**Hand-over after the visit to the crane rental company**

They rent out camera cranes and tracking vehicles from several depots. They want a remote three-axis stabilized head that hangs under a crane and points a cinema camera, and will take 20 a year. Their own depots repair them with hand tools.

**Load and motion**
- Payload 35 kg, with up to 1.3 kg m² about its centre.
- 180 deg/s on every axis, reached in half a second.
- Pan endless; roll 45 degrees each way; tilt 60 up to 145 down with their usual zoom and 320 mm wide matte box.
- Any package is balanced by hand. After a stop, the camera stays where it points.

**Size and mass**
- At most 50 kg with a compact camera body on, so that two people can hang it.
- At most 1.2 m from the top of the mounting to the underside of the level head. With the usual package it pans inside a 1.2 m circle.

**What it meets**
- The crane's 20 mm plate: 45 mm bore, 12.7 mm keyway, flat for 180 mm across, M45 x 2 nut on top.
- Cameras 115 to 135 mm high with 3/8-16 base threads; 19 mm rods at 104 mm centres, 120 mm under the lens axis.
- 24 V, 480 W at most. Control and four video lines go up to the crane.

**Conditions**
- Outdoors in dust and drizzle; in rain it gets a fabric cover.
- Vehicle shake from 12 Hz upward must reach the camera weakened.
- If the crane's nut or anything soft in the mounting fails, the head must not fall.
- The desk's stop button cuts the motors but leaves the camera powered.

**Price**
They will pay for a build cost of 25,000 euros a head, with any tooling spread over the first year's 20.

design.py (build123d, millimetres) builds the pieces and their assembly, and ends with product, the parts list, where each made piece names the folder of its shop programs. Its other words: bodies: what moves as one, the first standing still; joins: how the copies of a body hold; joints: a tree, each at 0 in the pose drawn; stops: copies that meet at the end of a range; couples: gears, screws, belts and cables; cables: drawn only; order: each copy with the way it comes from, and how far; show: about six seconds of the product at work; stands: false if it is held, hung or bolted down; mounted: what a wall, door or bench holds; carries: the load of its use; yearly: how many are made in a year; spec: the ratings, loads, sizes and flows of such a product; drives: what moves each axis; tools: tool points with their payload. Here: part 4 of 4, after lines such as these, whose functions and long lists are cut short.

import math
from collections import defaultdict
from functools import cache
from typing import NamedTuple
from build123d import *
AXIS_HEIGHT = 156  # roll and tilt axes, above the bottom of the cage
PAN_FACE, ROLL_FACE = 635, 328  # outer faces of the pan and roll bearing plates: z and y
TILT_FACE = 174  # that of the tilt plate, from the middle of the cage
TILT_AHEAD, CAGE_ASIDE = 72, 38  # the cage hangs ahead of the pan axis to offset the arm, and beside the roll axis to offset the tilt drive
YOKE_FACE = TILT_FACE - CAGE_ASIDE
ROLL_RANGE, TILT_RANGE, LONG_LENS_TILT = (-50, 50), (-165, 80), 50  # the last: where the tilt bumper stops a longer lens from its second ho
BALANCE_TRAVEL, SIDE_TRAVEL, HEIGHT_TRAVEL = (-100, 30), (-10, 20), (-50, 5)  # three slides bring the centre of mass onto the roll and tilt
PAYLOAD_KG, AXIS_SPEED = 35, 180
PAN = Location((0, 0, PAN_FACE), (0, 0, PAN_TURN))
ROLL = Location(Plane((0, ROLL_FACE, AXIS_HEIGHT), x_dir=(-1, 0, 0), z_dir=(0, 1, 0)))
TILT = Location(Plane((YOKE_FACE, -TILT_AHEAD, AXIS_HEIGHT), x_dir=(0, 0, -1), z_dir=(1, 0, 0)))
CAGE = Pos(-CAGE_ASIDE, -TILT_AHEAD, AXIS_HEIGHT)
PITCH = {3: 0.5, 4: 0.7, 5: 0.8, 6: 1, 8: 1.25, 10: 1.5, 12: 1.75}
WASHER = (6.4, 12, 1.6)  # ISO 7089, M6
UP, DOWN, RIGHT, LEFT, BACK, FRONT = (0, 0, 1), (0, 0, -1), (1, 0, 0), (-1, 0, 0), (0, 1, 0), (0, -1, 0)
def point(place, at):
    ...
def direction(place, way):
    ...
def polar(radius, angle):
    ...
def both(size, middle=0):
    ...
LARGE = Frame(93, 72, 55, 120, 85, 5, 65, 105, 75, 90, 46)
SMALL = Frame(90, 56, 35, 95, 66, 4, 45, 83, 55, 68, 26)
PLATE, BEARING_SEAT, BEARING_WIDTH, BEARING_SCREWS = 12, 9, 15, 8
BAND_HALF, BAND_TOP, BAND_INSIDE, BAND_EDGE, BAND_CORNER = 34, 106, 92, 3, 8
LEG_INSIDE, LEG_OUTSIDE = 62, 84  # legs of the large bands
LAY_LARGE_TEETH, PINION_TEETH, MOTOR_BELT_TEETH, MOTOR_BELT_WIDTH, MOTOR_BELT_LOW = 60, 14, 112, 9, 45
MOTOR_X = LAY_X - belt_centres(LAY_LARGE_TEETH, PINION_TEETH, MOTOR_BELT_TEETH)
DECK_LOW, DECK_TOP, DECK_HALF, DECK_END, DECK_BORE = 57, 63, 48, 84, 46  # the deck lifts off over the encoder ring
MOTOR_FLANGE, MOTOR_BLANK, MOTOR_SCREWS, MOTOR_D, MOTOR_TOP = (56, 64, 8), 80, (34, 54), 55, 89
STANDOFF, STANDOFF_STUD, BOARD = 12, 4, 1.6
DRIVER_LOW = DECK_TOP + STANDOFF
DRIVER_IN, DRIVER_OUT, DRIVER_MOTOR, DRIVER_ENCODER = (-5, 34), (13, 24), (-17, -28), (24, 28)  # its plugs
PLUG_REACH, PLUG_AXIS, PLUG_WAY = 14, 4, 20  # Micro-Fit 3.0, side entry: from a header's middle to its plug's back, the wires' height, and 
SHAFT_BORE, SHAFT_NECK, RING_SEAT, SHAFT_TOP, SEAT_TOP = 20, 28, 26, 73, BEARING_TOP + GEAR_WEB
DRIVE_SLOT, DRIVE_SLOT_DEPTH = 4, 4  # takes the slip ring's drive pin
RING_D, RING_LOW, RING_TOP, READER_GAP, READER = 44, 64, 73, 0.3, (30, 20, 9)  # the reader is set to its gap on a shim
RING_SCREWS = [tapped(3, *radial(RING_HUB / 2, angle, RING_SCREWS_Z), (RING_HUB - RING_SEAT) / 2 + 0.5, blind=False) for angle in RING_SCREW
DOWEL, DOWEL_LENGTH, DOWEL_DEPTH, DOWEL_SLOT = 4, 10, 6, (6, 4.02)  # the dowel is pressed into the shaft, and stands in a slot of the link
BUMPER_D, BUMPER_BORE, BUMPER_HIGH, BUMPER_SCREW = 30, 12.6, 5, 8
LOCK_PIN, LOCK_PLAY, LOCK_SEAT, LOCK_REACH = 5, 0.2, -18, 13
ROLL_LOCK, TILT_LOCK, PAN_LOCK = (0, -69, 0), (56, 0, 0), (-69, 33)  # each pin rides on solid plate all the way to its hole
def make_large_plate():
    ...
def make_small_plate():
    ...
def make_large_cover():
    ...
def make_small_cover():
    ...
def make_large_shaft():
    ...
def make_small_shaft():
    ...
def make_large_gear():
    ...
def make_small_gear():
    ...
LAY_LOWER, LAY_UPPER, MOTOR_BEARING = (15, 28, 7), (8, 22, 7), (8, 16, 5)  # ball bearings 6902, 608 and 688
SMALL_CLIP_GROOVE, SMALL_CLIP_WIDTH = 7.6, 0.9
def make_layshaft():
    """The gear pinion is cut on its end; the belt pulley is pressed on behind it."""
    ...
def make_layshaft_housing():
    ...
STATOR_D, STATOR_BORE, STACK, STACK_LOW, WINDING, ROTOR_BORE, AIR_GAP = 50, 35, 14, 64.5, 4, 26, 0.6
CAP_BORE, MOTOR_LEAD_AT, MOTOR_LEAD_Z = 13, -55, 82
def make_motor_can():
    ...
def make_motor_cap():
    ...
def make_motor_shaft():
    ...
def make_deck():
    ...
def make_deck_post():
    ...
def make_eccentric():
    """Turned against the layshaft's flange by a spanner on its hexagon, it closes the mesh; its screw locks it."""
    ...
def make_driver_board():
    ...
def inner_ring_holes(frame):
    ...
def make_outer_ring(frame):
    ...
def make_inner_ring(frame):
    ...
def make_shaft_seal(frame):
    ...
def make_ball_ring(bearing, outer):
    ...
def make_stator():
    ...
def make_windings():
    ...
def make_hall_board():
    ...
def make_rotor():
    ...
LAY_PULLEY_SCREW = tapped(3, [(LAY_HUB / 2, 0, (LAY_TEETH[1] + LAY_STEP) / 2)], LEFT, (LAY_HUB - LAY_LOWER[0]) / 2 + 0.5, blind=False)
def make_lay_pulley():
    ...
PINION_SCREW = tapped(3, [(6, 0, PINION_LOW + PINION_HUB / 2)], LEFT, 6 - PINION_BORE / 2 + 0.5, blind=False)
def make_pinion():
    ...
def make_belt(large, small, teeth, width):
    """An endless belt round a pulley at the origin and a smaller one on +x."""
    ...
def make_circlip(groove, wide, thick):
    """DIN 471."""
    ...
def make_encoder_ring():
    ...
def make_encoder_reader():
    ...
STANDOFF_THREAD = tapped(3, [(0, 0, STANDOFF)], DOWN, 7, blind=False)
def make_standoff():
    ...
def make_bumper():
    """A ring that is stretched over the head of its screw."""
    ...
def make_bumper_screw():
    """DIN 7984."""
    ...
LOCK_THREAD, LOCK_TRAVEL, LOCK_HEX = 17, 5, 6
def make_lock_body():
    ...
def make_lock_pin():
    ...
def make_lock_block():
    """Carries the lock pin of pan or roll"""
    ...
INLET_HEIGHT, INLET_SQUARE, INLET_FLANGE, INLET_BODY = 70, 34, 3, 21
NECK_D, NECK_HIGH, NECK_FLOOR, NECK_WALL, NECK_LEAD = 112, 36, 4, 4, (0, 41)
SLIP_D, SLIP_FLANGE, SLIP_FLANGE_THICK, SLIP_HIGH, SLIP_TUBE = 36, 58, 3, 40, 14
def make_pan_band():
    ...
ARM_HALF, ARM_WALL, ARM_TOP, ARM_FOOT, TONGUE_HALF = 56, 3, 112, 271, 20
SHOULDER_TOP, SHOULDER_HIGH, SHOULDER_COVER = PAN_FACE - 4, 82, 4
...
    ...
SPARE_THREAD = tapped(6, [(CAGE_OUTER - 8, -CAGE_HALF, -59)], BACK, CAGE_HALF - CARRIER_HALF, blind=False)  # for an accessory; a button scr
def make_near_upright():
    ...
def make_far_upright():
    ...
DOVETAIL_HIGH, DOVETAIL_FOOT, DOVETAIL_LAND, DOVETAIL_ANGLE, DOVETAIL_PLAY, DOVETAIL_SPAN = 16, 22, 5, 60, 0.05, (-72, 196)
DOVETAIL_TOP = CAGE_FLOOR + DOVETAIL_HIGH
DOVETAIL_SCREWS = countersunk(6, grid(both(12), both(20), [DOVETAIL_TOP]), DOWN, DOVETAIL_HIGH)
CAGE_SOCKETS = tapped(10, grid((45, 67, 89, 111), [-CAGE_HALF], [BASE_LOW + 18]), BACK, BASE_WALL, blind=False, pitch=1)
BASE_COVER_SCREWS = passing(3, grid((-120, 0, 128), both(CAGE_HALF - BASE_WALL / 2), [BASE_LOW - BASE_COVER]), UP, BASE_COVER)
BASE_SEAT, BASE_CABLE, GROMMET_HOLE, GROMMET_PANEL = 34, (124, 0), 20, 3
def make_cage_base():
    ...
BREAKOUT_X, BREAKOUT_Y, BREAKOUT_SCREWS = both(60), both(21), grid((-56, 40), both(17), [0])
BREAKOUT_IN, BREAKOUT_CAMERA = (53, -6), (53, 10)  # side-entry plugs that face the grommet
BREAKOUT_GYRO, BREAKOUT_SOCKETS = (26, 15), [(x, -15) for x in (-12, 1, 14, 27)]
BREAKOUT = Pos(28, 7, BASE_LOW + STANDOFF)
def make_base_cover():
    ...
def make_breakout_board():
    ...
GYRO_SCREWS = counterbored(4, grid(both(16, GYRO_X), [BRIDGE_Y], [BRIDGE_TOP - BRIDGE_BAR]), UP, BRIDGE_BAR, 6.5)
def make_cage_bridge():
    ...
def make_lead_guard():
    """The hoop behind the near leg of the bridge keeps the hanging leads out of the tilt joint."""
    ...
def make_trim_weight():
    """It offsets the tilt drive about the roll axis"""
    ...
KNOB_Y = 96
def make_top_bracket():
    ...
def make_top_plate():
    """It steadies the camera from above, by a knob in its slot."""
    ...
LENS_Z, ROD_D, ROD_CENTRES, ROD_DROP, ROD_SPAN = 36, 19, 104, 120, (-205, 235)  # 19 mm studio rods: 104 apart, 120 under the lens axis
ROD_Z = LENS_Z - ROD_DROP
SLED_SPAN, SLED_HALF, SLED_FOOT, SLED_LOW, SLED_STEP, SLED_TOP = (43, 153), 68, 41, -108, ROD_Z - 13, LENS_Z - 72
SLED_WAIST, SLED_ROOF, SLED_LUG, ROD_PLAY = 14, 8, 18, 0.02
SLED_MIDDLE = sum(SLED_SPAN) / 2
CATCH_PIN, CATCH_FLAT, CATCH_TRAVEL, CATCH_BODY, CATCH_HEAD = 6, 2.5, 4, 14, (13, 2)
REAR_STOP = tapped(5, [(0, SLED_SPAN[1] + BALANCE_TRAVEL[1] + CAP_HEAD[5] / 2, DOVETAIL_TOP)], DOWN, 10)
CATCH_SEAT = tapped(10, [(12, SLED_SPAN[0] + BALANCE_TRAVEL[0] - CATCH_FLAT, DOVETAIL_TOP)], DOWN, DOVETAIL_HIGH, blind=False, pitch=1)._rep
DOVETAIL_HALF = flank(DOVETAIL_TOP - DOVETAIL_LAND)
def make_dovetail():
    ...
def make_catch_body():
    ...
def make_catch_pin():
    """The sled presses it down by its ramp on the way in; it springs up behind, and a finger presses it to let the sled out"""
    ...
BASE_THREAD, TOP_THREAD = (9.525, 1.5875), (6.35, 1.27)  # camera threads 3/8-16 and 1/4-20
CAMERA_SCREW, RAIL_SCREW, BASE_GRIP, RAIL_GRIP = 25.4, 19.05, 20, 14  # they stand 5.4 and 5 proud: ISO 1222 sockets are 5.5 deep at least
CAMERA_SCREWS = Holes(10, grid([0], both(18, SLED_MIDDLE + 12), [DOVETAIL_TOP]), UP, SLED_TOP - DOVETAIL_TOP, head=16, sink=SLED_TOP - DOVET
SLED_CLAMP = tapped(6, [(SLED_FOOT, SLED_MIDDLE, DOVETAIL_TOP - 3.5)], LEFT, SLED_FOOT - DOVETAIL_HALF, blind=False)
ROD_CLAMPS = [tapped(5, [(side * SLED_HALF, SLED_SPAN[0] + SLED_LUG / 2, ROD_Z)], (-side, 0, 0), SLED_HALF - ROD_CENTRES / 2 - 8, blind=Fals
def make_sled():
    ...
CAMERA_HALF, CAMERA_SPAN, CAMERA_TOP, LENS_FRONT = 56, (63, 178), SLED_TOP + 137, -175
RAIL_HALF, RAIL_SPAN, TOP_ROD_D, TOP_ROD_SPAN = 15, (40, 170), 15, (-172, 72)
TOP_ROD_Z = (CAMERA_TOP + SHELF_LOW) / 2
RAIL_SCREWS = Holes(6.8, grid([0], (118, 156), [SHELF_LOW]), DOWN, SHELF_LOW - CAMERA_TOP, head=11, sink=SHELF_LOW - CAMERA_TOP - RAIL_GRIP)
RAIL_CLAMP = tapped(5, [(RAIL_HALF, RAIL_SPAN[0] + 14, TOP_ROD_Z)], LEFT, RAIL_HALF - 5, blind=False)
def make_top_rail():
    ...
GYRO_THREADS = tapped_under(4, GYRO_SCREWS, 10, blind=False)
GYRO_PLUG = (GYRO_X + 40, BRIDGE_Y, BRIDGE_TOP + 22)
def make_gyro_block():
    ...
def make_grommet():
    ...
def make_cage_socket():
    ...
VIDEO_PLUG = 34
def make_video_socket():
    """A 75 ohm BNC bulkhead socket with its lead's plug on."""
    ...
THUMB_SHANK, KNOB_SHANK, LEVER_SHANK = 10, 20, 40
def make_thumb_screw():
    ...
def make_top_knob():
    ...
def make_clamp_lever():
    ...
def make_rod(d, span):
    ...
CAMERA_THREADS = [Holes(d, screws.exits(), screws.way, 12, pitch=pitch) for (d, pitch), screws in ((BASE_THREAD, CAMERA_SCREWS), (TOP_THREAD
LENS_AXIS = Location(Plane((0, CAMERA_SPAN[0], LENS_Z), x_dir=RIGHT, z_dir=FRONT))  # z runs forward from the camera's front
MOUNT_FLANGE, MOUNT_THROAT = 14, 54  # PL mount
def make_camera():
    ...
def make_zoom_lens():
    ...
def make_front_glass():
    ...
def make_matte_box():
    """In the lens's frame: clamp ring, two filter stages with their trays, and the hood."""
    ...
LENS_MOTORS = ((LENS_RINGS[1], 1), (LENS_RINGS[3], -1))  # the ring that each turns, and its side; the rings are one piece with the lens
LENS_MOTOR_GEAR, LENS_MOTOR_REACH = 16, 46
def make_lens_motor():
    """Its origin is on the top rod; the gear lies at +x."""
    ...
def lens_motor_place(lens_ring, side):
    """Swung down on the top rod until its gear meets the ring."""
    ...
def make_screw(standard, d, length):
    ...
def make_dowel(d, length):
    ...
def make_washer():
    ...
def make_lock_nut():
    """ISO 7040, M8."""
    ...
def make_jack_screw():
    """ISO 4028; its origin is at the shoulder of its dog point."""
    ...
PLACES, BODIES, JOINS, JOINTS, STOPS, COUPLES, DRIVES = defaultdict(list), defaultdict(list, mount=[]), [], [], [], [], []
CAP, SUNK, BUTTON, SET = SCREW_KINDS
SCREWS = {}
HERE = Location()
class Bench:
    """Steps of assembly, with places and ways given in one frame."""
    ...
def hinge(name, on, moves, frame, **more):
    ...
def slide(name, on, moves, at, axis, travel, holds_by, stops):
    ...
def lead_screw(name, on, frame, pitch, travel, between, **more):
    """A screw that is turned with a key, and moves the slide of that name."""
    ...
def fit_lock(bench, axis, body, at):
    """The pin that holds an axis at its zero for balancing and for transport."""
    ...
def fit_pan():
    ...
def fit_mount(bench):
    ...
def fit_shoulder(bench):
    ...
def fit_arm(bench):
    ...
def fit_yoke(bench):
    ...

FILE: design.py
def fit_cage():
    bench, carrier, upright, base, floor = (Bench(CAGE) for _ in range(5))
    carrier.put("Tilt carrier", "carrier")
    fit_lock(carrier, "tilt", "carrier", IN_CAGE * Pos(*TILT_LOCK[:2], LOCK_SEAT) * Rot(0, 180, 0))
    bench.group("tilt carrier", carrier, LEFT, 20)
    bench.screws(CAP, 4, 30, "carrier", TILT_SCREWS)
    near = upright.put("Near upright", "cage")
    upright.put("Lead guard", "cage", direction(GUARD, UP), 15, [GUARD], (near, "glue"))
    upright.screws(BUTTON, 6, 6, "cage", SPARE_THREAD)
    bench.group("near upright", upright, LEFT, 50)
    washer = bench.screwed_in("Washer", "carrier", HEIGHT_SCREWS, 10)
    screw = bench.screws(CAP, 6, 20, "carrier", HEIGHT_SCREWS, WASHER[2])
    slide("height", "carrier", "cage", point(CAGE, (CARRIER_INNER, 0, 0)), UP, HEIGHT_TRAVEL, [washer, near], [[near, screw]] * 2)
    jack = bench.screwed_in("Jack screw", "height screw", JACK_SEAT, CAGE_TOP - CARRIER_SPAN[1] + 5)
    lead_screw("height", "carrier", CAGE * Pos(*JACK_SEAT.mouths[0]) * Rot(180, 0, 0), PITCH[JACK], HEIGHT_TRAVEL, [near, jack], lifts_off=True)  # the cage's weight keeps its point in the seat

    tray = base.put("Cage base", "cage")
    base.put("Grommet", "cage", UP, 10, [Pos(*BASE_CABLE, CAGE_FLOOR)], (tray, "snap"))
    base.screwed_in("Cage socket", "cage", CAGE_SOCKETS, 15)
    base.put("Dovetail", "cage", UP, 20)
    base.screws(SUNK, 6, 25, "cage", DOVETAIL_SCREWS)
    rear_stop = base.screws(CAP, 5, 8, "cage", REAR_STOP)
    catch = base.unit([("Catch body", "cage"), ("Catch pin", "catch")], UP, 20, Pos(*CATCH_SEAT.mouths[0]))
    JOINTS.append({"name": "catch", "type": "slide", "on": "cage", "moves": "catch", "at": point(CAGE, CATCH_SEAT.mouths[0]), "axis": DOWN, "range": [0, CATCH_TRAVEL], "holds_by": catch})
    floor.put("Base cover", "cage")
    floor.board("Breakout board", "cage", BREAKOUT, BREAKOUT_SCREWS)
    base.group("base cover", floor, DOWN, 30)
    base.screws(BUTTON, 3, 8, "cage", BASE_COVER_SCREWS)
    bench.group("cage base", base, DOWN, 30)
    bench.put("Far upright", "cage", UP, 30)
    bench.screws(CAP, 8, 35, "cage", BASE_BOLTS)
    shelf = Bench(CAGE)
    shelf.put("Top plate", "cage")
    shelf.put("Top bracket", "cage", LEFT, 20)
    shelf.screws(CAP, 5, 25, "cage", SHELF_SCREWS)
    bench.group("top plate", shelf, UP, 80)
    bench.screwed_in("Washer", "cage", BRACKET_BOLTS, 10)
    bench.screws(CAP, 6, 25, "cage", BRACKET_BOLTS, WASHER[2])
    bench.put("Trim weight", "cage", LEFT, 20, [Location(Plane((-CAGE_OUTER, 0, WEIGHT_MIDDLE), x_dir=BACK, z_dir=LEFT))])
    bench.screws(CAP, 8, 20, "cage", WEIGHT_BOLTS)
    bridge = Bench(CAGE)
    bridge.put("Cage bridge", "cage")
    bridge.put("Gyro block", "cage", UP, 20)
    bridge.screws(CAP, 4, 18, "cage", GYRO_SCREWS)
    bench.group("bridge", bridge, FRONT, 50)
    bench.screws(CAP, 8, 20, "cage", BRIDGE_BOLTS)
    fit_camera(bench, catch[1], rear_stop)
    return bench

def fit_camera(bench, catch, rear_stop):
    body, sled = "sled", Bench(CAGE)
    shoe = sled.put("Sled", body)
    camera = sled.put("Camera", body, UP, 20)
    sled.screwed_in("Camera screw", body, CAMERA_SCREWS, 60)
    sled.put("Top rail", body, UP, 20)
    sled.screwed_in("Rail screw", body, RAIL_SCREWS, 35)
    bench.group("camera", sled, FRONT, CAMERA_SPAN[1] - DOVETAIL_SPAN[0] + 2)
    bench.steps[-1]["aside"] = {catch: [0, 0, -CATCH_TRAVEL]}
    lever_seat = Vector(SLED_CLAMP.mouths[0]) + Vector(LEVER_SHANK - SLED_FOOT + DOVETAIL_HALF, 0, 0)
    lever = bench.put("Clamp lever", body, RIGHT, 30, [Location(Plane(lever_seat, x_dir=BACK, z_dir=RIGHT))])
    bench.put("Top knob", body, UP, 25, [Pos(0, KNOB_Y, SHELF_LOW + SHELF_THICK)])
    top_rod = bench.put("Top rod", body, FRONT, 40, [Location((0, TOP_ROD_SPAN[0], TOP_ROD_Z), (-90, 0, 0))])
    bench.screwed_in("Thumb screw", body, RAIL_CLAMP, 12, THUMB_SHANK - RAIL_HALF + TOP_ROD_D / 2 - ROD_PLAY)
    for lens_motor in LENS_MOTORS:
        bench.put("Lens motor", body, FRONT, 240, [lens_motor_place(*lens_motor)], (top_rod, "clamp"))
    lens, _ = bench.unit([("Zoom lens", body), ("Front glass", body)], FRONT, 260, LENS_AXIS)
    bench.put("Lens rod", body, FRONT, 370, [Location((x, ROD_SPAN[0], ROD_Z), (-90, 0, 0)) for x in both(ROD_CENTRES / 2)])
    for holes in ROD_CLAMPS:
        bench.screwed_in("Thumb screw", body, holes, 12, THUMB_SHANK - SLED_HALF + (ROD_CENTRES + ROD_D) / 2 - ROD_PLAY)
    bench.put("Matte box", body, FRONT, 50, [LENS_AXIS], (lens, "clamp"))
    JOINS.append([lens, camera, "clamp"])  # the breech lock of the PL mount
    # The top knob is slackened with the lever, and clamps the same slide
    slide("balance", "cage", body, point(CAGE, (0, SLED_MIDDLE, DOVETAIL_TOP)), BACK, BALANCE_TRAVEL, [lever, "Dovetail-1"], [[shoe, catch], [shoe, rear_stop]])


hinge("pan", "mount", "arm", PAN)
hinge("roll", "arm", "hub", ROLL, range=ROLL_RANGE)
hinge("tilt", "yoke", "carrier", TILT * Rot(0, 180, 0), range=TILT_RANGE)
HEAD = Bench()
HEAD.steps += fit_pan().steps
fit_mount(HEAD)
fit_shoulder(HEAD)
fit_arm(HEAD)
fit_yoke(HEAD)
HEAD.steps += fit_cage().steps


def copies(name, shape):
    return [at * shape for at in PLACES[name]]


if __name__ == "__main__":
    assembly = Compound(children=[
        *copies("Large plate", make_large_plate()),  # Large plate
        *copies("Large seal", make_shaft_seal(LARGE)),  # Large seal
        *copies("Large bearing outer ring", make_outer_ring(LARGE)),  # Large bearing outer ring
        *copies("Large bearing inner ring", make_inner_ring(LARGE)),  # Large bearing inner ring
        *copies("Large shaft", make_large_shaft()),  # Large shaft
        *copies("Dowel", make_dowel(DOWEL, DOWEL_LENGTH)),  # Dowel
        *copies("Large gear", make_large_gear()),  # Large gear
        *copies("Deck post", make_deck_post()),  # Deck post
        *copies("Deck", make_deck()),  # Deck
        *copies("Motor can", make_motor_can()),  # Motor can
        *copies("Motor bearing outer ring", make_ball_ring(MOTOR_BEARING, outer=True)),  # Motor bearing outer ring
        *copies("Motor bearing inner ring", make_ball_ring(MOTOR_BEARING, outer=False)),  # Motor bearing inner ring
        *copies("Stator", make_stator()),  # Stator
        *copies("Windings", make_windings()),  # Windings
        *copies("Hall board", make_hall_board()),  # Hall board
        *copies("Motor shaft", make_motor_shaft()),  # Motor shaft
        *copies("Rotor", make_rotor()),  # Rotor
        *copies("Motor cap", make_motor_cap()),  # Motor cap
        *copies("Pinion", make_pinion()),  # Pinion
        *copies("Layshaft housing", make_layshaft_housing()),  # Layshaft housing
        *copies("Upper layshaft bearing outer ring", make_ball_ring(LAY_UPPER, outer=True)),  # Upper layshaft bearing outer ring
        *copies("Upper layshaft bearing inner ring", make_ball_ring(LAY_UPPER, outer=False)),  # Upper layshaft bearing inner ring
        *copies("Lower layshaft bearing outer ring", make_ball_ring(LAY_LOWER, outer=True)),  # Lower layshaft bearing outer ring
        *copies("Lower layshaft bearing inner ring", make_ball_ring(LAY_LOWER, outer=False)),  # Lower layshaft bearing inner ring
        *copies("Layshaft", make_layshaft()),  # Layshaft
        *copies("Layshaft pulley", make_lay_pulley()),  # Layshaft pulley
        *copies("Small circlip", make_circlip(SMALL_CLIP_GROOVE, 1.5, 0.8)),  # Small circlip
        *copies("Motor belt", make_belt(LAY_LARGE_TEETH, PINION_TEETH, MOTOR_BELT_TEETH, MOTOR_BELT_WIDTH)),  # Motor belt
        *copies("Eccentric", make_eccentric()),  # Eccentric
        *copies("Encoder ring", make_encoder_ring()),  # Encoder ring
        *copies("Encoder reader", make_encoder_reader()),  # Encoder reader
        *copies("Standoff", make_standoff()),  # Standoff
        *copies("Driver board", make_driver_board()),  # Driver board
        *copies("Pan band", make_pan_band()),  # Pan band
        *copies("Neck", make_neck()),  # Neck
        *copies("Slip ring case", make_slip_ring_case()),  # Slip ring case
        *copies("Slip ring rotor", make_slip_ring_rotor()),  # Slip ring rotor
        *copies("Inlet socket", make_inlet_socket()),  # Inlet socket
        *copies("Inlet plug", make_inlet_plug()),  # Inlet plug
        *copies("Large cover", make_large_cover()),  # Large cover
        *copies("Neck upright", make_neck_upright()),  # Neck upright
        *copies("Neck flange", make_neck_flange()),  # Neck flange
        *copies("Eye bolt", make_eye_bolt()),  # Eye bolt
        *copies("Isolator plate", make_isolator_plate()),  # Isolator plate
        *copies("Rope isolator", make_rope_isolator()),  # Rope isolator
        *copies("Isolator spacer", make_isolator_spacer()),  # Isolator spacer
        *copies("Adapter ring", make_adapter_ring()),  # Adapter ring
        *copies("Adapter post", make_adapter_post()),  # Adapter post
        *copies("Post head", make_post_head()),  # Post head
        *copies("Cable clip", make_cable_clip()),  # Cable clip
        *copies("Mount flange", make_mount_flange()),  # Mount flange
        *copies("Mount key", make_mount_key()),  # Mount key
        *copies("Stud", make_stud()),  # Stud
        *copies("Shoulder", make_shoulder()),  # Shoulder
        *copies("Arm dowel", make_dowel(*ARM_DOWEL)),  # Arm dowel
        *copies("Lock block", make_lock_block()),  # Lock block
        *copies("Lock body", make_lock_body()),  # Lock body
        *copies("Lock pin", make_lock_pin()),  # Lock pin
        *copies("Controller box", make_controller_box()),  # Controller box
        *copies("Video socket", make_video_socket()),  # Video socket
        *copies("Controller board", make_controller_board()),  # Controller board
        *copies("Shoulder cover", make_shoulder_cover()),  # Shoulder cover
        *copies("Power board", make_power_board()),  # Power board
        *copies("Near arm", make_near_arm()),  # Near arm
        *copies("Bolt cup", make_bolt_cup()),  # Bolt cup
        *copies("Roll band", make_roll_band()),  # Roll band
        *copies("Bumper screw", make_bumper_screw()),  # Bumper screw
        *copies("Bumper", make_bumper()),  # Bumper
        *copies("Yoke hub", make_yoke_hub()),  # Yoke hub
        *copies("Far arm", make_far_arm()),  # Far arm
        *copies("Small plate", make_small_plate()),  # Small plate
        *copies("Small seal", make_shaft_seal(SMALL)),  # Small seal
        *copies("Small bearing outer ring", make_outer_ring(SMALL)),  # Small bearing outer ring
        *copies("Small bearing inner ring", make_inner_ring(SMALL)),  # Small bearing inner ring
        *copies("Small shaft", make_small_shaft()),  # Small shaft
        *copies("Small gear", make_small_gear()),  # Small gear
        *copies("Yoke", make_yoke()),  # Yoke
        *copies("Yoke cover", make_yoke_cover()),  # Yoke cover
        *copies("Tilt band", make_tilt_band()),  # Tilt band
        *copies("Hatch", make_hatch()),  # Hatch
        *copies("Small cover", make_small_cover()),  # Small cover
        *copies("Thrust plate", make_thrust_plate()),  # Thrust plate
        *copies("Side screw", make_screw(CAP, SIDE_SCREW, SIDE_SCREW_LENGTH)),  # Side screw
        *copies("Lock nut", make_lock_nut()),  # Lock nut
        *copies("Tilt carrier", make_tilt_carrier()),  # Tilt carrier
        *copies("Near upright", make_near_upright()),  # Near upright
        *copies("Lead guard", make_lead_guard()),  # Lead guard
        *copies("Washer", make_washer()),  # Washer
        *copies("Jack screw", make_jack_screw()),  # Jack screw
        *copies("Cage base", make_cage_base()),  # Cage base
        *copies("Grommet", make_grommet()),  # Grommet
        *copies("Cage socket", make_cage_socket()),  # Cage socket
        *copies("Dovetail", make_dovetail()),  # Dovetail
        *copies("Catch body", make_catch_body()),  # Catch body
        *copies("Catch pin", make_catch_pin()),  # Catch pin
        *copies("Base cover", make_base_cover()),  # Base cover
        *copies("Breakout board", make_breakout_board()),  # Breakout board
        *copies("Far upright", make_far_upright()),  # Far upright
        *copies("Top plate", make_top_plate()),  # Top plate
        *copies("Top bracket", make_top_bracket()),  # Top bracket
        *copies("Trim weight", make_trim_weight()),  # Trim weight
        *copies("Cage bridge", make_cage_bridge()),  # Cage bridge
        *copies("Gyro block", make_gyro_block()),  # Gyro block
        *copies("Sled", make_sled()),  # Sled
        *copies("Camera", make_camera()),  # Camera
        *copies("Camera screw", make_screw("inch", BASE_THREAD[0], CAMERA_SCREW)),  # Camera screw
        *copies("Top rail", make_top_rail()),  # Top rail
        *copies("Rail screw", make_screw("inch", TOP_THREAD[0], RAIL_SCREW)),  # Rail screw
        *copies("Clamp lever", make_clamp_lever()),  # Clamp lever
        *copies("Top knob", make_top_knob()),  # Top knob
        *copies("Top rod", make_rod(TOP_ROD_D, TOP_ROD_SPAN)),  # Top rod
        *copies("Thumb screw", make_thumb_screw()),  # Thumb screw
        *copies("Lens motor", make_lens_motor()),  # Lens motor
        *copies("Zoom lens", make_zoom_lens()),  # Zoom lens
        *copies("Front glass", make_front_glass()),  # Front glass
        *copies("Lens rod", make_rod(ROD_D, ROD_SPAN)),  # Lens rod
        *copies("Matte box", make_matte_box()),  # Matte box
        *copies("Button screw M3x6", make_screw(BUTTON, 3, 6)),  # Button screw M3x6
        *copies("Button screw M3x8", make_screw(BUTTON, 3, 8)),  # Button screw M3x8
        *copies("Button screw M5x10", make_screw(BUTTON, 5, 10)),  # Button screw M5x10
        *copies("Button screw M6x6", make_screw(BUTTON, 6, 6)),  # Button screw M6x6
        *copies("Cap screw M3x10", make_screw(CAP, 3, 10)),  # Cap screw M3x10
        *copies("Cap screw M4x10", make_screw(CAP, 4, 10)),  # Cap screw M4x10
        *copies("Cap screw M4x12", make_screw(CAP, 4, 12)),  # Cap screw M4x12
        *copies("Cap screw M4x18", make_screw(CAP, 4, 18)),  # Cap screw M4x18
        *copies("Cap screw M4x30", make_screw(CAP, 4, 30)),  # Cap screw M4x30
        *copies("Cap screw M4x35", make_screw(CAP, 4, 35)),  # Cap screw M4x35
        *copies("Cap screw M5x8", make_screw(CAP, 5, 8)),  # Cap screw M5x8
        *copies("Cap screw M5x10", make_screw(CAP, 5, 10)),  # Cap screw M5x10
        *copies("Cap screw M5x16", make_screw(CAP, 5, 16)),  # Cap screw M5x16
        *copies("Cap screw M5x18", make_screw(CAP, 5, 18)),  # Cap screw M5x18
        *copies("Cap screw M5x25", make_screw(CAP, 5, 25)),  # Cap screw M5x25
        *copies("Cap screw M5x30", make_screw(CAP, 5, 30)),  # Cap screw M5x30
        *copies("Cap screw M5x35", make_screw(CAP, 5, 35)),  # Cap screw M5x35
        *copies("Cap screw M5x60", make_screw(CAP, 5, 60)),  # Cap screw M5x60
        *copies("Cap screw M6x20", make_screw(CAP, 6, 20)),  # Cap screw M6x20
        *copies("Cap screw M6x25", make_screw(CAP, 6, 25)),  # Cap screw M6x25
        *copies("Cap screw M6x40", make_screw(CAP, 6, 40)),  # Cap screw M6x40
        *copies("Cap screw M6x60", make_screw(CAP, 6, 60)),  # Cap screw M6x60
        *copies("Cap screw M6x100", make_screw(CAP, 6, 100)),  # Cap screw M6x100
        *copies("Cap screw M8x20", make_screw(CAP, 8, 20)),  # Cap screw M8x20
        *copies("Cap screw M8x35", make_screw(CAP, 8, 35)),  # Cap screw M8x35
        *copies("Cap screw M8x60", make_screw(CAP, 8, 60)),  # Cap screw M8x60
        *copies("Cap screw M8x80", make_screw(CAP, 8, 80)),  # Cap screw M8x80
        *copies("Cap screw M12x100", make_screw(CAP, 12, 100)),  # Cap screw M12x100
        *copies("Set screw M3x4", make_screw(SET, 3, 4)),  # Set screw M3x4
        *copies("Set screw M3x6", make_screw(SET, 3, 6)),  # Set screw M3x6
        *copies("Set screw M6x6", make_screw(SET, 6, 6)),  # Set screw M6x6
        *copies("Countersunk screw M3x8", make_screw(SUNK, 3, 8)),  # Countersunk screw M3x8
        *copies("Countersunk screw M4x12", make_screw(SUNK, 4, 12)),  # Countersunk screw M4x12
        *copies("Countersunk screw M4x20", make_screw(SUNK, 4, 20)),  # Countersunk screw M4x20
        *copies("Countersunk screw M6x25", make_screw(SUNK, 6, 25)),  # Countersunk screw M6x25
        *copies("Countersunk screw M6x50", make_screw(SUNK, 6, 50)),  # Countersunk screw M6x50
        *copies("Countersunk screw M8x45", make_screw(SUNK, 8, 45)),  # Countersunk screw M8x45
    ])


# ================================================================ product
ALUMINIUM, HARD_ALUMINIUM, SHAFT_STEEL, STAINLESS, MILD_STEEL = "aluminium 6061-T6", "aluminium 7075-T6", "alloy steel 42CrMo4", "stainless steel 303", "mild steel S235"
BLACK, GREY, NATURAL = "black anodised", "dark grey anodised", "aluminium"


def threads(*groups):
    return [{"male": False, "d": h.d, "pitch": h.pitch, "from": m, "to": e} for h in groups for m, e in zip(h.mouths, h.exits())]


def male(d, pitch, start, end):
    return [{"male": True, "d": d, "pitch": pitch, "from": (0, 0, start), "to": (0, 0, end)}]


def made(material, finish, *names):
    return {name: {"folder": name.lower().replace(" ", "_"), "material": material, "finish": finish} for name in names}


def bought(what, material, finish, grams, **more):
    return {"bought": what, "material": material, "finish": finish, "grams": grams, **more}


def roller_bearing(kind, frame, rating, outer, inner):
    what = f"bolted crossed roller bearing {frame.bore} x {frame.outside} x {BEARING_WIDTH}, static {rating} kN"
    return {
        f"{kind} bearing outer ring": bought(what, "bearing steel", "ground steel", outer),
        f"{kind} bearing inner ring": bought(what, "bearing steel", "ground steel", inner, threads=threads(inner_ring_holes(frame))),
        f"{kind} seal": bought(f"rotary shaft seal {frame.flange} x {frame.seal} x 8, type A, nbr", "rubber", "black rubber", round(frame.seal * 0.4)),
    }


MOTOR = "frameless brushless motor 50 x 14 with side leads, bore 26, 0.42 N m, peak 1.2 N m at 12.6 A, Hall sensors"
ENCODER = "magnetic encoder ring 44 and reader, bore 26, hub with two M3 set screws, absolute 21 bit"
PLUNGER = "stainless index plunger M10x1 with a mushroom knob and a rest position, pin 5, travel 5"
SLIP_RING = "capsule slip ring 36 x 40, gold contacts: 4 ways of 20 A, 12 signal ways, four 75 ohm video lines"
CONNECTOR = "circular bayonet connector, shell 16, 24 V 20 A, with data and four 75 ohm contacts"
CATCH = "stainless spring stop M10x1 with a ramped pin, pressed down to release, pin 6, travel 4"
CAMERA_GRAMS, LENS_MOTOR_GRAMS, PLATE_GRAMS = 2600, 170, 2450  # the last: dovetail, sled, top rail and rods, with their screws
LENS = "cine zoom lens, PL mount, front 114"

PIECES = {
    **made(ALUMINIUM, BLACK, "Large plate", "Small plate", "Large cover", "Small cover", "Pan band", "Roll band", "Tilt band", "Hatch", "Lock block"),
    **made(ALUMINIUM, BLACK, "Neck", "Neck upright", "Post head", "Mount flange", "Shoulder", "Shoulder cover", "Controller box"),
    **made(ALUMINIUM, BLACK, "Near arm", "Far arm", "Yoke hub", "Yoke", "Yoke cover", "Thrust plate", "Far upright", "Cage base", "Base cover", "Cage bridge", "Top plate", "Top bracket"),
    **made(HARD_ALUMINIUM, BLACK, "Tilt carrier", "Near upright", "Dovetail", "Sled", "Top rail"),
    **made(ALUMINIUM, GREY, "Isolator plate", "Isolator spacer", "Neck flange", "Adapter ring"),
    **made(ALUMINIUM, NATURAL, "Deck", "Deck post", "Motor can", "Motor cap", "Layshaft housing"),
    **made(SHAFT_STEEL, "blackened steel", "Large shaft", "Small shaft", "Motor shaft", "Large gear", "Small gear", "Layshaft"),
    **made(STAINLESS, "stainless steel", "Eccentric", "Adapter post", "Mount key", "Stud", "Bolt cup"),
    **made("stainless steel 304", "stainless steel", "Lead guard"),
    **made(MILD_STEEL, "black paint", "Trim weight"),
    **made("FR4", "green", "Driver board", "Controller board", "Power board", "Breakout board"),
    **roller_bearing("Large", LARGE, 29.5, 631, 369),
    **roller_bearing("Small", SMALL, 22.3, 371, 249),
    **{f"{where} bearing {race} ring": {"bought": f"BEARING {size}"} for where, size in (("Motor", 688), ("Upper layshaft", 608), ("Lower layshaft", 6902)) for race in ("outer", "inner")},
    "Stator": bought(MOTOR, "laminated silicon steel", "steel", 69.3),
    "Windings": bought(MOTOR, "copper, potted", "copper", 43),
    "Hall board": bought(MOTOR, "glass-epoxy board", "green", 2),
    "Rotor": bought(MOTOR, "steel ring with neodymium magnets", "nickel", 48.8),
    "Pinion": bought(f"timing pulley GT3 3 mm, {PINION_TEETH} teeth, 9 mm belt, bore 5", "steel", "steel", 14, threads=threads(PINION_SCREW)),
    "Layshaft pulley": bought(f"timing pulley GT3 3 mm, {LAY_LARGE_TEETH} teeth, 9 mm belt, bore {LAY_LOWER[0]} H7", "aluminium", "aluminium", 68, threads=threads(LAY_PULLEY_SCREW)),
    "Motor belt": bought(f"timing belt GT3 3 mm, {MOTOR_BELT_WIDTH} wide, endless, {MOTOR_BELT_TEETH} teeth", "rubber", "black rubber", 7, flexible=True),
    "Small circlip": bought("shaft circlip DIN 471 8 x 0.8, groove 7.6 x 0.9", "spring steel", "blackened spring steel", 0.2, flexible=True),
    "Dowel": {"bought": f"ISO2338 {DOWEL}x{DOWEL_LENGTH}"},
    "Arm dowel": {"bought": "ISO2338 {}x{}".format(*ARM_DOWEL)},
    "Washer": {"bought": "ISO7089 M6", "finish": "blackened steel"},
    "Lock nut": {"bought": f"ISO7040 M{SIDE_SCREW}"},
    "Side screw": bought(f"fully threaded socket cap screw M{SIDE_SCREW} x {SIDE_SCREW_LENGTH}, 12.9", "steel", "blackened steel", 28, threads=male(SIDE_SCREW, PITCH[SIDE_SCREW], 0, -SIDE_SCREW_LENGTH)),
    "Jack screw": bought(f"socket set screw with a dog point M{JACK} x {JACK_LENGTH}, 45H", "steel", "blackened steel", 23, threads=male(JACK, PITCH[JACK], 0, JACK_LENGTH - JACK_DOG[1])),
    "Bumper screw": bought(f"low head socket cap screw M8 x {BUMPER_SCREW}, 10.9", "steel", "blackened steel", 7, threads=male(8, PITCH[8], 0, -BUMPER_SCREW)),
    "Catch body": bought(CATCH, "stainless steel", "stainless steel", 5, threads=male(10, 1, -CATCH_HEAD[1], -CATCH_BODY)),
    "Catch pin": bought(CATCH, "stainless steel", "stainless steel", 2),
    "Grommet": bought("push-in rubber grommet with a tapered lip, for a 20 mm hole, 20 x 15, 3 mm panel", "rubber", "black rubber", 1.8, flexible=True),
    "Encoder ring": bought(ENCODER, "magnetised steel", "steel", 30, threads=threads(*RING_SCREWS)),
    "Encoder reader": bought(ENCODER, "potted electronics", "black plastic", 10),
    "Standoff": bought("male-female hexagon standoff M3 x 12 + 4, 5.5 across flats, brass", "brass", "brass", 2.5, threads=male(3, PITCH[3], 0, -STANDOFF_STUD) + threads(STANDOFF_THREAD)),
    "Bumper": bought(f"buffer ring {BUMPER_D} x {BUMPER_BORE} x {BUMPER_HIGH}, polyurethane 90 A", "TPU", "black rubber", 3.5),
    "Lock body": bought(PLUNGER, "stainless steel", "stainless steel", 10, threads=male(10, 1, -1, -LOCK_THREAD)),
    "Lock pin": bought(PLUNGER, "steel pin with a pa6 knob", "black plastic", 10),
    "Rope isolator": bought("wire rope isolator, 4.8 mm stainless rope, 7 loops, 50 high", "stainless steel", "grey steel", 160, threads=threads(*ROPE_THREADS)),
    "Slip ring case": bought(SLIP_RING, "aluminium", "aluminium", 85),
    "Slip ring rotor": bought(SLIP_RING, "brass and epoxy", "brass", 55),
    "Inlet socket": bought(CONNECTOR, "aluminium", "dark grey paint", 30),
    "Inlet plug": bought(CONNECTOR, "aluminium", "black rubber", 60),
    "Eye bolt": bought(f"high-tensile eye bolt M{EYE_THREAD}, grade 8, 1000 kg along its axis", "alloy steel", "zinc steel", 100, threads=male(EYE_THREAD, PITCH[EYE_THREAD], 0, -EYE_SHANK)),
    "Cable clip": bought("cable clip for 12 mm, coated steel, for an M5 screw", "zinc steel", "black rubber", 7),
    "Gyro block": bought("inertial measurement unit, three gyros and three accelerometers, 2 kHz, 12 V, RS-485", "aluminium", BLACK, 90, threads=threads(GYRO_THREADS)),
    "Cage socket": bought("push-pull panel socket M10x1, 4 pins, 50 V 7 A", "brass", "chrome", 9, threads=male(10, 1, 0, -11)),
    "Video socket": bought("BNC bulkhead socket M10x1 with plug, 75 ohm", "brass", "nickel", 18, threads=male(10, 1, 0, -8)),
    "Thumb screw": bought(f"knurled thumb screw M5 x {THUMB_SHANK}", "stainless steel", "stainless steel", 10, threads=male(5, PITCH[5], 0, -THUMB_SHANK)),
    "Top knob": bought(f"star knob 30, stud M6 x {KNOB_SHANK}", "steel stud with a pa6 knob", "black plastic", 16, threads=male(6, PITCH[6], 0, -KNOB_SHANK)),
    "Clamp lever": bought(f"ratchet clamping lever 45, stud M6 x {LEVER_SHANK}", "zinc", "black paint", 36, threads=male(6, PITCH[6], 0, -LEVER_SHANK)),
    "Camera screw": bought("socket cap screw 3/8-16 x 1 inch", "steel", "stainless steel", 22, threads=male(*BASE_THREAD, 0, -CAMERA_SCREW)),
    "Rail screw": bought("socket cap screw 1/4-20 x 3/4 inch", "steel", "stainless steel", 7, threads=male(*TOP_THREAD, 0, -RAIL_SCREW)),
    "Lens rod": bought("studio rod 19 x 440, stainless tube", "stainless steel", "polished stainless steel", 280),
    "Top rod": bought("support rod 15 x 244, aluminium tube", "aluminium", BLACK, 42),
    "Camera": bought("compact cinema camera body, 24 V, PL mount with its clamp ring", "aluminium", "black paint", CAMERA_GRAMS, threads=threads(*CAMERA_THREADS)),
    "Zoom lens": bought(LENS, "aluminium", "glossy black paint", 2700, prop=True),
    "Front glass": bought(LENS, "glass", "dark glass", 150, prop=True),
    "Matte box": bought("clamp-on matte box, two filter stages, for 19 mm rods", "carbon fibre and aluminium", "black paint", 1300, prop=True),
    "Lens motor": bought("lens motor with a clamp for a 15 mm rod", "aluminium", "black paint", LENS_MOTOR_GRAMS),
    **SCREWS,
}
PIECES["Adapter post"]["threads"] = male(12, PITCH[12], -POST_RELIEF[1], -POST_THREAD) + threads(POST_SCREW)
PIECES["Adapter ring"]["threads"] = threads(POST_SEATS)


def cable(d, *legs, finish="black rubber", free=False, radius=0):
    """Each leg is a body, a frame and points in it. A laid cable is bent round its corners; a free one sweeps through them."""
    spots = [(body, Vector(point(frame, at))) for body, frame, *corners in legs for at in corners]
    ways = [(b - a).normalized() for (_, a), (_, b) in zip(spots, spots[1:])]
    through = []
    for (body, at), into, out in zip(spots, ways[:1] + ways, ways + ways[-1:]):
        reach = 0 if free else (radius or BEND * d) * math.tan(math.radians(into.get_angle(out)) / 2)
        ends = [(at - into * reach, into), (at + out * reach, out)] if reach > 0.5 else [(at, (into + out).normalized())]
        through += [[body, [round(v, 2) for v in end], [round(v, 3) for v in way]] for end, way in ends]
    return {"d": d, "finish": finish, "through": through}


def on_board(spot, low=0, above=2.5):
    return *spot, low + BOARD + above


def behind_plug(header, way, low=0, free=0):
    """Where the wires leave the plug of a side-entry header, or so far beyond."""
    return tuple(Vector(on_board(header, low, PLUG_AXIS)) + Vector(way) * (PLUG_REACH + free))


def video_lead(k, frame, mouth, *way):
    """From the slip ring to the inner end of a video socket."""
    x, y = polar(5.5, 225 + 30 * k)
    return cable(2, ("arm", Pos(0, 0, PAN_FACE), (x, y, SLIP_END)), ("arm", HERE, (x, y, ROOF_LOW - 24)), ("arm", frame, *way, (*mouth[:2], mouth[2] + 24), (*mouth[:2], mouth[2] + 8)))


def drive_leads(body, frame):
    """Motor and encoder to their driver."""
    can = [point(Pos(MOTOR_X, 0, 0), (*polar(r, MOTOR_LEAD_AT), MOTOR_LEAD_Z)) for r in (STATOR_D / 2 - 1, MOTOR_D / 2 + 5)]
    x, y = DRIVER_ENCODER
    return [
        cable(3.5, (body, frame, *can, on_board(DRIVER_MOTOR, DRIVER_LOW)), finish="red rubber"),
        cable(2, (body, frame, (READER[0] / 2, y, DECK_TOP + 4), (x, y, DECK_TOP + 4), (x, y, DRIVER_LOW)), finish="grey rubber"),
    ]


def down_the_arm(x):
    stations = [point(ARM * arm_station(share / 10, 0.84), (0, 0, x)) for share in range(1, 10)]
    return "arm", HERE, (x, ARM_TOP + 8, SHOULDER_TOP + SHOULDER_CABLE), *stations, (x, ROLL_FACE + OVER_BOARD - 2, ARM_FOOT + 15)


def along_the_yoke(side):
    """From the roll shaft down into the duct, round the corner, and up into the tilt drive."""
    x, y, low, corner = YOKE_FACE + BEAM_THICK / 2 + side, BEAM_MIDDLE + side, BEAM_LOW + BEAM_DUCT / 2, BEAM_CORNER
    across, high = sum(BEAM_WINDOW) / 2 + side, low + U_TURN
    duct = [(across, y, high), (across, y, low), (x - corner, y, low), (x, y - corner, low), (x, BEAM_HOLLOW[1] + 36, low)]
    rise = [(side, BEAM_HOLLOW[1] + TILT_AHEAD + 6, BEAM_CABLE), (side, TILT_CABLE, BEAM_CABLE), (2 * side, TILT_CABLE, OVER_BOARD - 5 + side)]
    return ("yoke", Pos(0, 0, AXIS_HEIGHT), (across, BEAM_REAR + 4, high), *duct), ("yoke", TILT, *rise)


def to_the_pan_driver():
    """The slip ring's loose leads come down through the band, and curl round to the back of the driver's plug."""
    x, y, z = behind_plug(DRIVER_IN, BACK, DRIVER_LOW, LEAD_BEND + 0.5)
    far, near, high = x + 2 * LEAD_BEND + 1, y - 2 * LEAD_BEND, OVER_BOARD + 3
    down = [(x, SLIP_D / 2 - 1, SLIP_LEADS - 4), (x, near, SLIP_LEADS - 4), (x, near, high)]
    return "mount", PAN, *down, (far, near, high), (far, y, z + 3), (x, y, z), behind_plug(DRIVER_IN, BACK, DRIVER_LOW)


def into_the_roll_shaft():
    """From the roll driver's second plug, in a loop over the board."""
    x, y, z = behind_plug(DRIVER_OUT, FRONT, DRIVER_LOW, 4)
    loop = [(x, -12), (x, -42), (x - U_TURN, -42), (x - U_TURN, -16), (BESIDE, -BESIDE)]
    return "arm", ROLL, behind_plug(DRIVER_OUT, FRONT, DRIVER_LOW), (x, y, z), *[(*corner, OVER_BOARD + 3) for corner in loop], (*loop[-1], 50)


def hanging_lead(socket, k):
    """It hangs in a loop behind the camera, with slack for roll and tilt."""
    x, y, z = socket
    rear, end = CAMERA_SPAN[1] - TILT_AHEAD, (36 - 16 * k, CAMERA_SPAN[1], LENS_Z - 7 + 12 * k)
    across = end[0] - CAGE_ASIDE
    loop = [(x, (y + 2 * rear) / 3 + 28, AXIS_HEIGHT + 170), ((x + across) / 2, rear + 88 + 5 * k, AXIS_HEIGHT + 10), (across + 10, rear + 80, AXIS_HEIGHT - 92 + 8 * k), (across, rear + 60, AXIS_HEIGHT - 20)]
    return cable(4, ("arm", HERE, socket, (x, y, z - 12), *loop[:1]), ("yoke", HERE, *loop[1:3]), ("sled", HERE, loop[3]), ("sled", CAGE, (end[0], end[1] + 30, end[2]), (end[0], end[1] + 6, end[2]), end), free=True)


BEND, OVER_BOARD, BESIDE = 3.2, DRIVER_LOW + 11, 2.7
U_TURN, LEAD_BEND = 33, 11  # the room for two bends of a 5 mm cable, and the radius of the slip ring's loose leads
SLIP_END, SLIP_LEADS, ROOF_LOW = SHAFT_TOP - DRIVE_SLOT_DEPTH / 2 - 4, NECK_TOP - 6, SHOULDER_TOP - SHOULDER_ROOF
MAIN_LOOP = [(181, 705, 48), (230, 720, 48), (254, 761, 48), (247, 808, 49), (213, 853, 52), (165, 889, 57), (120, 911, 62)]  # radius, z, bearing
VIDEO_ENDS = [point(frame, (x, y, z - VIDEO_PLUG)) for frame, holes in ((BOX, BOX_SOCKETS), (SHOULDER, COVER_SOCKETS)) for x, y, z in holes.mouths]
EYES = [point(frame * eye.seats()[0], (0, 0, EYE_OUTER - 13)) for frame, eye in ((PAN, LOWER_EYE), (MOUNT, UPPER_EYE))]
CABLE_X, SLACK_X = BASE_CABLE[0], 88  # the harness loops inward, for the travel of the cage

PLUGS_LOW = BASE_LOW + STANDOFF + BOARD + PLUG_AXIS

# Rails
#   24 V in, 20 A: from the desk's supply by the main cable, the inlet and two ways of the slip ring to the power board, fused at 20 A
#   24 V motor rail, held to 14.5 A by the controller, as all three axes would take 15 A at their peak and full speed: through two relays in series, whose coils the desk's latching stop button feeds.
#       The first charges the drivers through 22 ohms; the controller closes the second once the rail is up, and won't if it hasn't fallen.
#       Two branches, each on two contacts and two 0.5 mm2 wires a pole: 10 A fuse, down the arm to the roll driver and on to the tilt driver;
#       7.5 A fuse, back up through the slip ring to the pan driver
#   12 V, 3 A, 1 A used: from the power board's converter, not cut by the stop; only controller, relay coils, the drivers' logic and gyro block.
#       The controller fuses the line to the desk's stop button at 0.2 A, and that to the gyro block at 2 A
#   24 V camera rail, 5 A on 0.75 mm2: from its own fuse on the power board, not cut by the stop; by the controller and the camera harness
#   12 V accessory rail, 3 A: from the camera rail by the breakout board's own converter; four cage sockets, fused at 0.75 A each
# Loads
#   motors, 4.4 A rated, 12.6 A peak for pan and 8.2 A for roll and tilt: three half bridges and two phase shunts on each driver board,
#       by the red lead, which also brings the Hall signals
#   output encoders: the SSI input of each driver board, by the grey lead
#   drivers: CAN from the controller, in the same bus cable as their rails; it goes to no outside socket
#   gyro block: RS-485 and 12 V by its lead to the breakout board, and by the camera harness through the tilt and roll shafts to the controller
#   camera and cage sockets: the breakout board, with an RS-485 line of their own; lens motors: the camera's lens port
#   video: two camera feeds, return and genlock by the four hanging leads to the sockets under the shoulder, and by four lines of the slip ring to the inlet
#   there are no brakes and no fans: at a stop the drivers short their motors, and the lock pins hold the axes for transport
#   with the power off, balanced roll and tilt stay where they are; pan balances near the rated payload, and with less it is pinned when the mount leans
#   each board's lamp is for service, and is read with its cover off
CABLES = [
    cable(MAIN_CABLE, ("mount", PAN * INLET, (0, 0, PLUG_END)), ("mount", HERE, *[(*polar(r, a), z) for r, z, a in MAIN_LOOP]),
          ("mount", ADAPTER * Rot(0, 0, CLIP_AT), *[(r, 0, ADAPTER_HIGH + MAIN_CABLE / 2 + CLIP_THICK + up) for r, up in ((84, 0), (62, 0), (42, 0), (12, 12), (0, 42), (0, 60), (0, 100))]), free=True),
    cable(TETHER_D, ("mount", HERE, EYES[0], (*polar(25, TETHER_AT), (EYES[0][2] + EYES[1][2]) / 2), EYES[1]), finish="stainless steel", free=True),
    # pan
    *[cable(d, ("mount", PAN, (x, LEG_OUTSIDE - 12, INLET_HEIGHT), (x, 60, INLET_HEIGHT), (x, NECK_LEAD[1] + 2, BAND_INSIDE + 1), (x, NECK_LEAD[1] + 2, SLIP_LEADS), (x, SLIP_D / 2, SLIP_LEADS))) for d, x in ((5, 0.5), (5, 6))],
    cable(5, to_the_pan_driver(), radius=LEAD_BEND),
    *drive_leads("mount", PAN),
    cable(5, ("arm", Pos(0, 0, PAN_FACE), (-3, 3, SLIP_END)), ("arm", HERE, (-3, 3, ROOF_LOW - 22)), ("arm", SHOULDER * POWER, on_board(POWER_IN))),
    cable(5, ("arm", Pos(0, 0, PAN_FACE), (3, 3, SLIP_END)), ("arm", HERE, (3, 3, ROOF_LOW - 22)), ("arm", SHOULDER * POWER, on_board(POWER_PAN))),
    cable(3, ("arm", Pos(0, 0, PAN_FACE), (0, -1.5, SLIP_END)), ("arm", BOX, (0, -1.5 - BOX_MIDDLE, 20)), ("arm", BOX * CONTROLLER, on_board(CONTROLLER_DESK))),
    *[video_lead(k, BOX, mouth, (mouth[0] - 2, -6, -12)) for k, mouth in enumerate(BOX_SOCKETS.mouths)],
    *[video_lead(k, SHOULDER, mouth, (*mouth[:2], -42)) for k, mouth in enumerate(COVER_SOCKETS.mouths, 2)],
    cable(5, ("arm", SHOULDER * POWER, on_board(POWER_LOGIC), on_board(POWER_LOGIC, above=38)), ("arm", BOX * CONTROLLER, on_board(CONTROLLER_FEED, above=85), on_board(CONTROLLER_FEED))),
    # the bus cable: power board, roll driver, tilt driver
    cable(5, ("arm", SHOULDER * POWER, on_board(POWER_BUS)), ("arm", SHOULDER, (-BESIDE, 78, SHOULDER_CABLE)), down_the_arm(-BESIDE), ("arm", ROLL, (BESIDE, LEG_INSIDE + 14, ROLL_CABLE), behind_plug(DRIVER_IN, BACK, DRIVER_LOW))),
    *drive_leads("arm", ROLL),
    cable(5, into_the_roll_shaft(), ("hub", ROLL, (BESIDE, 0, BEARING_SEAT)), *along_the_yoke(-BESIDE), ("yoke", TILT, behind_plug(DRIVER_IN, BACK, DRIVER_LOW))),
    *drive_leads("yoke", TILT),
    # the camera harness: controller to breakout board
    cable(5, ("arm", BOX * CONTROLLER, on_board(CONTROLLER_CAMERA)), ("arm", SHOULDER, (16, 10, -50), (BESIDE, 70, SHOULDER_CABLE)), down_the_arm(BESIDE),
          ("arm", ROLL, (-BESIDE, LEG_INSIDE + 4, OVER_BOARD), (-BESIDE, 40, OVER_BOARD + 3), (-BESIDE, 0, OVER_BOARD + 3), (-BESIDE, 0, 50)), ("hub", ROLL, (-BESIDE, 0, BEARING_SEAT)), *along_the_yoke(BESIDE),
          ("yoke", TILT, (BESIDE, 30, OVER_BOARD + 6), (0, 0, OVER_BOARD + 6), (0, 0, 55)), ("carrier", CAGE, (TILT_FACE, 0, 0), (CAGE_INNER - 10, 0, 0)),
          ("cage", CAGE, (SLACK_X, 0, 0), (SLACK_X, 3, -84), (CABLE_X, 3, -84), (CABLE_X, 3, PLUGS_LOW)), ("cage", CAGE * BREAKOUT, behind_plug(BREAKOUT_IN, RIGHT), on_board(BREAKOUT_IN, above=PLUG_AXIS))),
    cable(3, ("cage", CAGE, GYRO_PLUG, (CAGE_INNER - 10, BRIDGE_Y, GYRO_PLUG[2]), (CAGE_INNER - 8, -2, BRIDGE_TOP), (CAGE_INNER - 8, -4, CAGE_TOP - 10), (CAGE_INNER - 3, -33, 100), (CAGE_INNER - 3, -33, -72),
              (CABLE_X + 2, -4, -96), (CABLE_X + 2, -4, BASE_LOW + 27)), ("cage", CAGE * BREAKOUT, on_board(BREAKOUT_GYRO, above=13), on_board(BREAKOUT_GYRO))),
    cable(4, ("cage", CAGE * BREAKOUT, on_board(BREAKOUT_CAMERA, above=PLUG_AXIS), behind_plug(BREAKOUT_CAMERA, RIGHT, free=8)), ("cage", CAGE, (CABLE_X - 4, -2, PLUGS_LOW), (CABLE_X - 4, -2, -100), (104, 16, -96), (112, 50, -50)), ("sled", CAGE, (105, 150, -30), (92, 165, -20), (CAMERA_HALF - 2, 165, -20))),
    *[cable(2, ("cage", CAGE, (x, 11 - CAGE_HALF, z), (x, 16 - CAGE_HALF, z)), ("cage", CAGE * BREAKOUT, on_board(pad, above=1))) for (x, _, z), pad in zip(CAGE_SOCKETS.mouths, BREAKOUT_SOCKETS)],
    *[cable(3, ("sled", CAGE * lens_motor_place(*motor), (LENS_MOTOR_REACH, 0, -34), (LENS_MOTOR_REACH, 0, MOUNT_FLANGE - motor[0][0] - 16.5))) for motor in LENS_MOTORS],
    *[hanging_lead(socket, k) for k, socket in enumerate(VIDEO_ENDS)],
]

product = {
    "name": "Three-axis stabilized camera crane head",
    "yearly": 20,
    "pieces": PIECES,
    "bodies": dict(BODIES),
    "joins": JOINS,
    "joints": JOINTS,
    "stops": STOPS,
    "couples": COUPLES,
    "drives": DRIVES,
    "tools": [{"on": "Sled-1", "at": (0, -TILT_AHEAD, AXIS_HEIGHT), "payload_kg": PAYLOAD_KG}],  # where roll and tilt cross: the slides balance the payload about it
    "carries": [{"on": ["Sled-1"], "newtons": round(9.81 * PAYLOAD_KG)}],
    "cables": CABLES,
    "order": HEAD.steps,
    "show": [
        {"move": {"pan": 55, "tilt": -25}, "seconds": 1.2},
        {"move": {"pan": -60, "tilt": 45, "roll": 25}, "seconds": 1.6},
        {"move": {"pan": -20, "tilt": -90, "roll": -30}, "seconds": 1.6},
        {"move": {"pan": 0, "tilt": 0, "roll": 0}, "seconds": 1.6},
    ],
    "stands": False,
    "mounted": ["Mount flange-1"],
    # The mass is an estimate: 26 kg for the head and 5 kg for mount and isolator, with the camera body, its lens motors and its plates added
    "spec": {"grams": 31000 + CAMERA_GRAMS + len(LENS_MOTORS) * LENS_MOTOR_GRAMS + PLATE_GRAMS, "volts": 24, "watts": 480, "mates": [["Stud-1", f"M{STUD_D}x{STUD_PITCH}"]]},
}
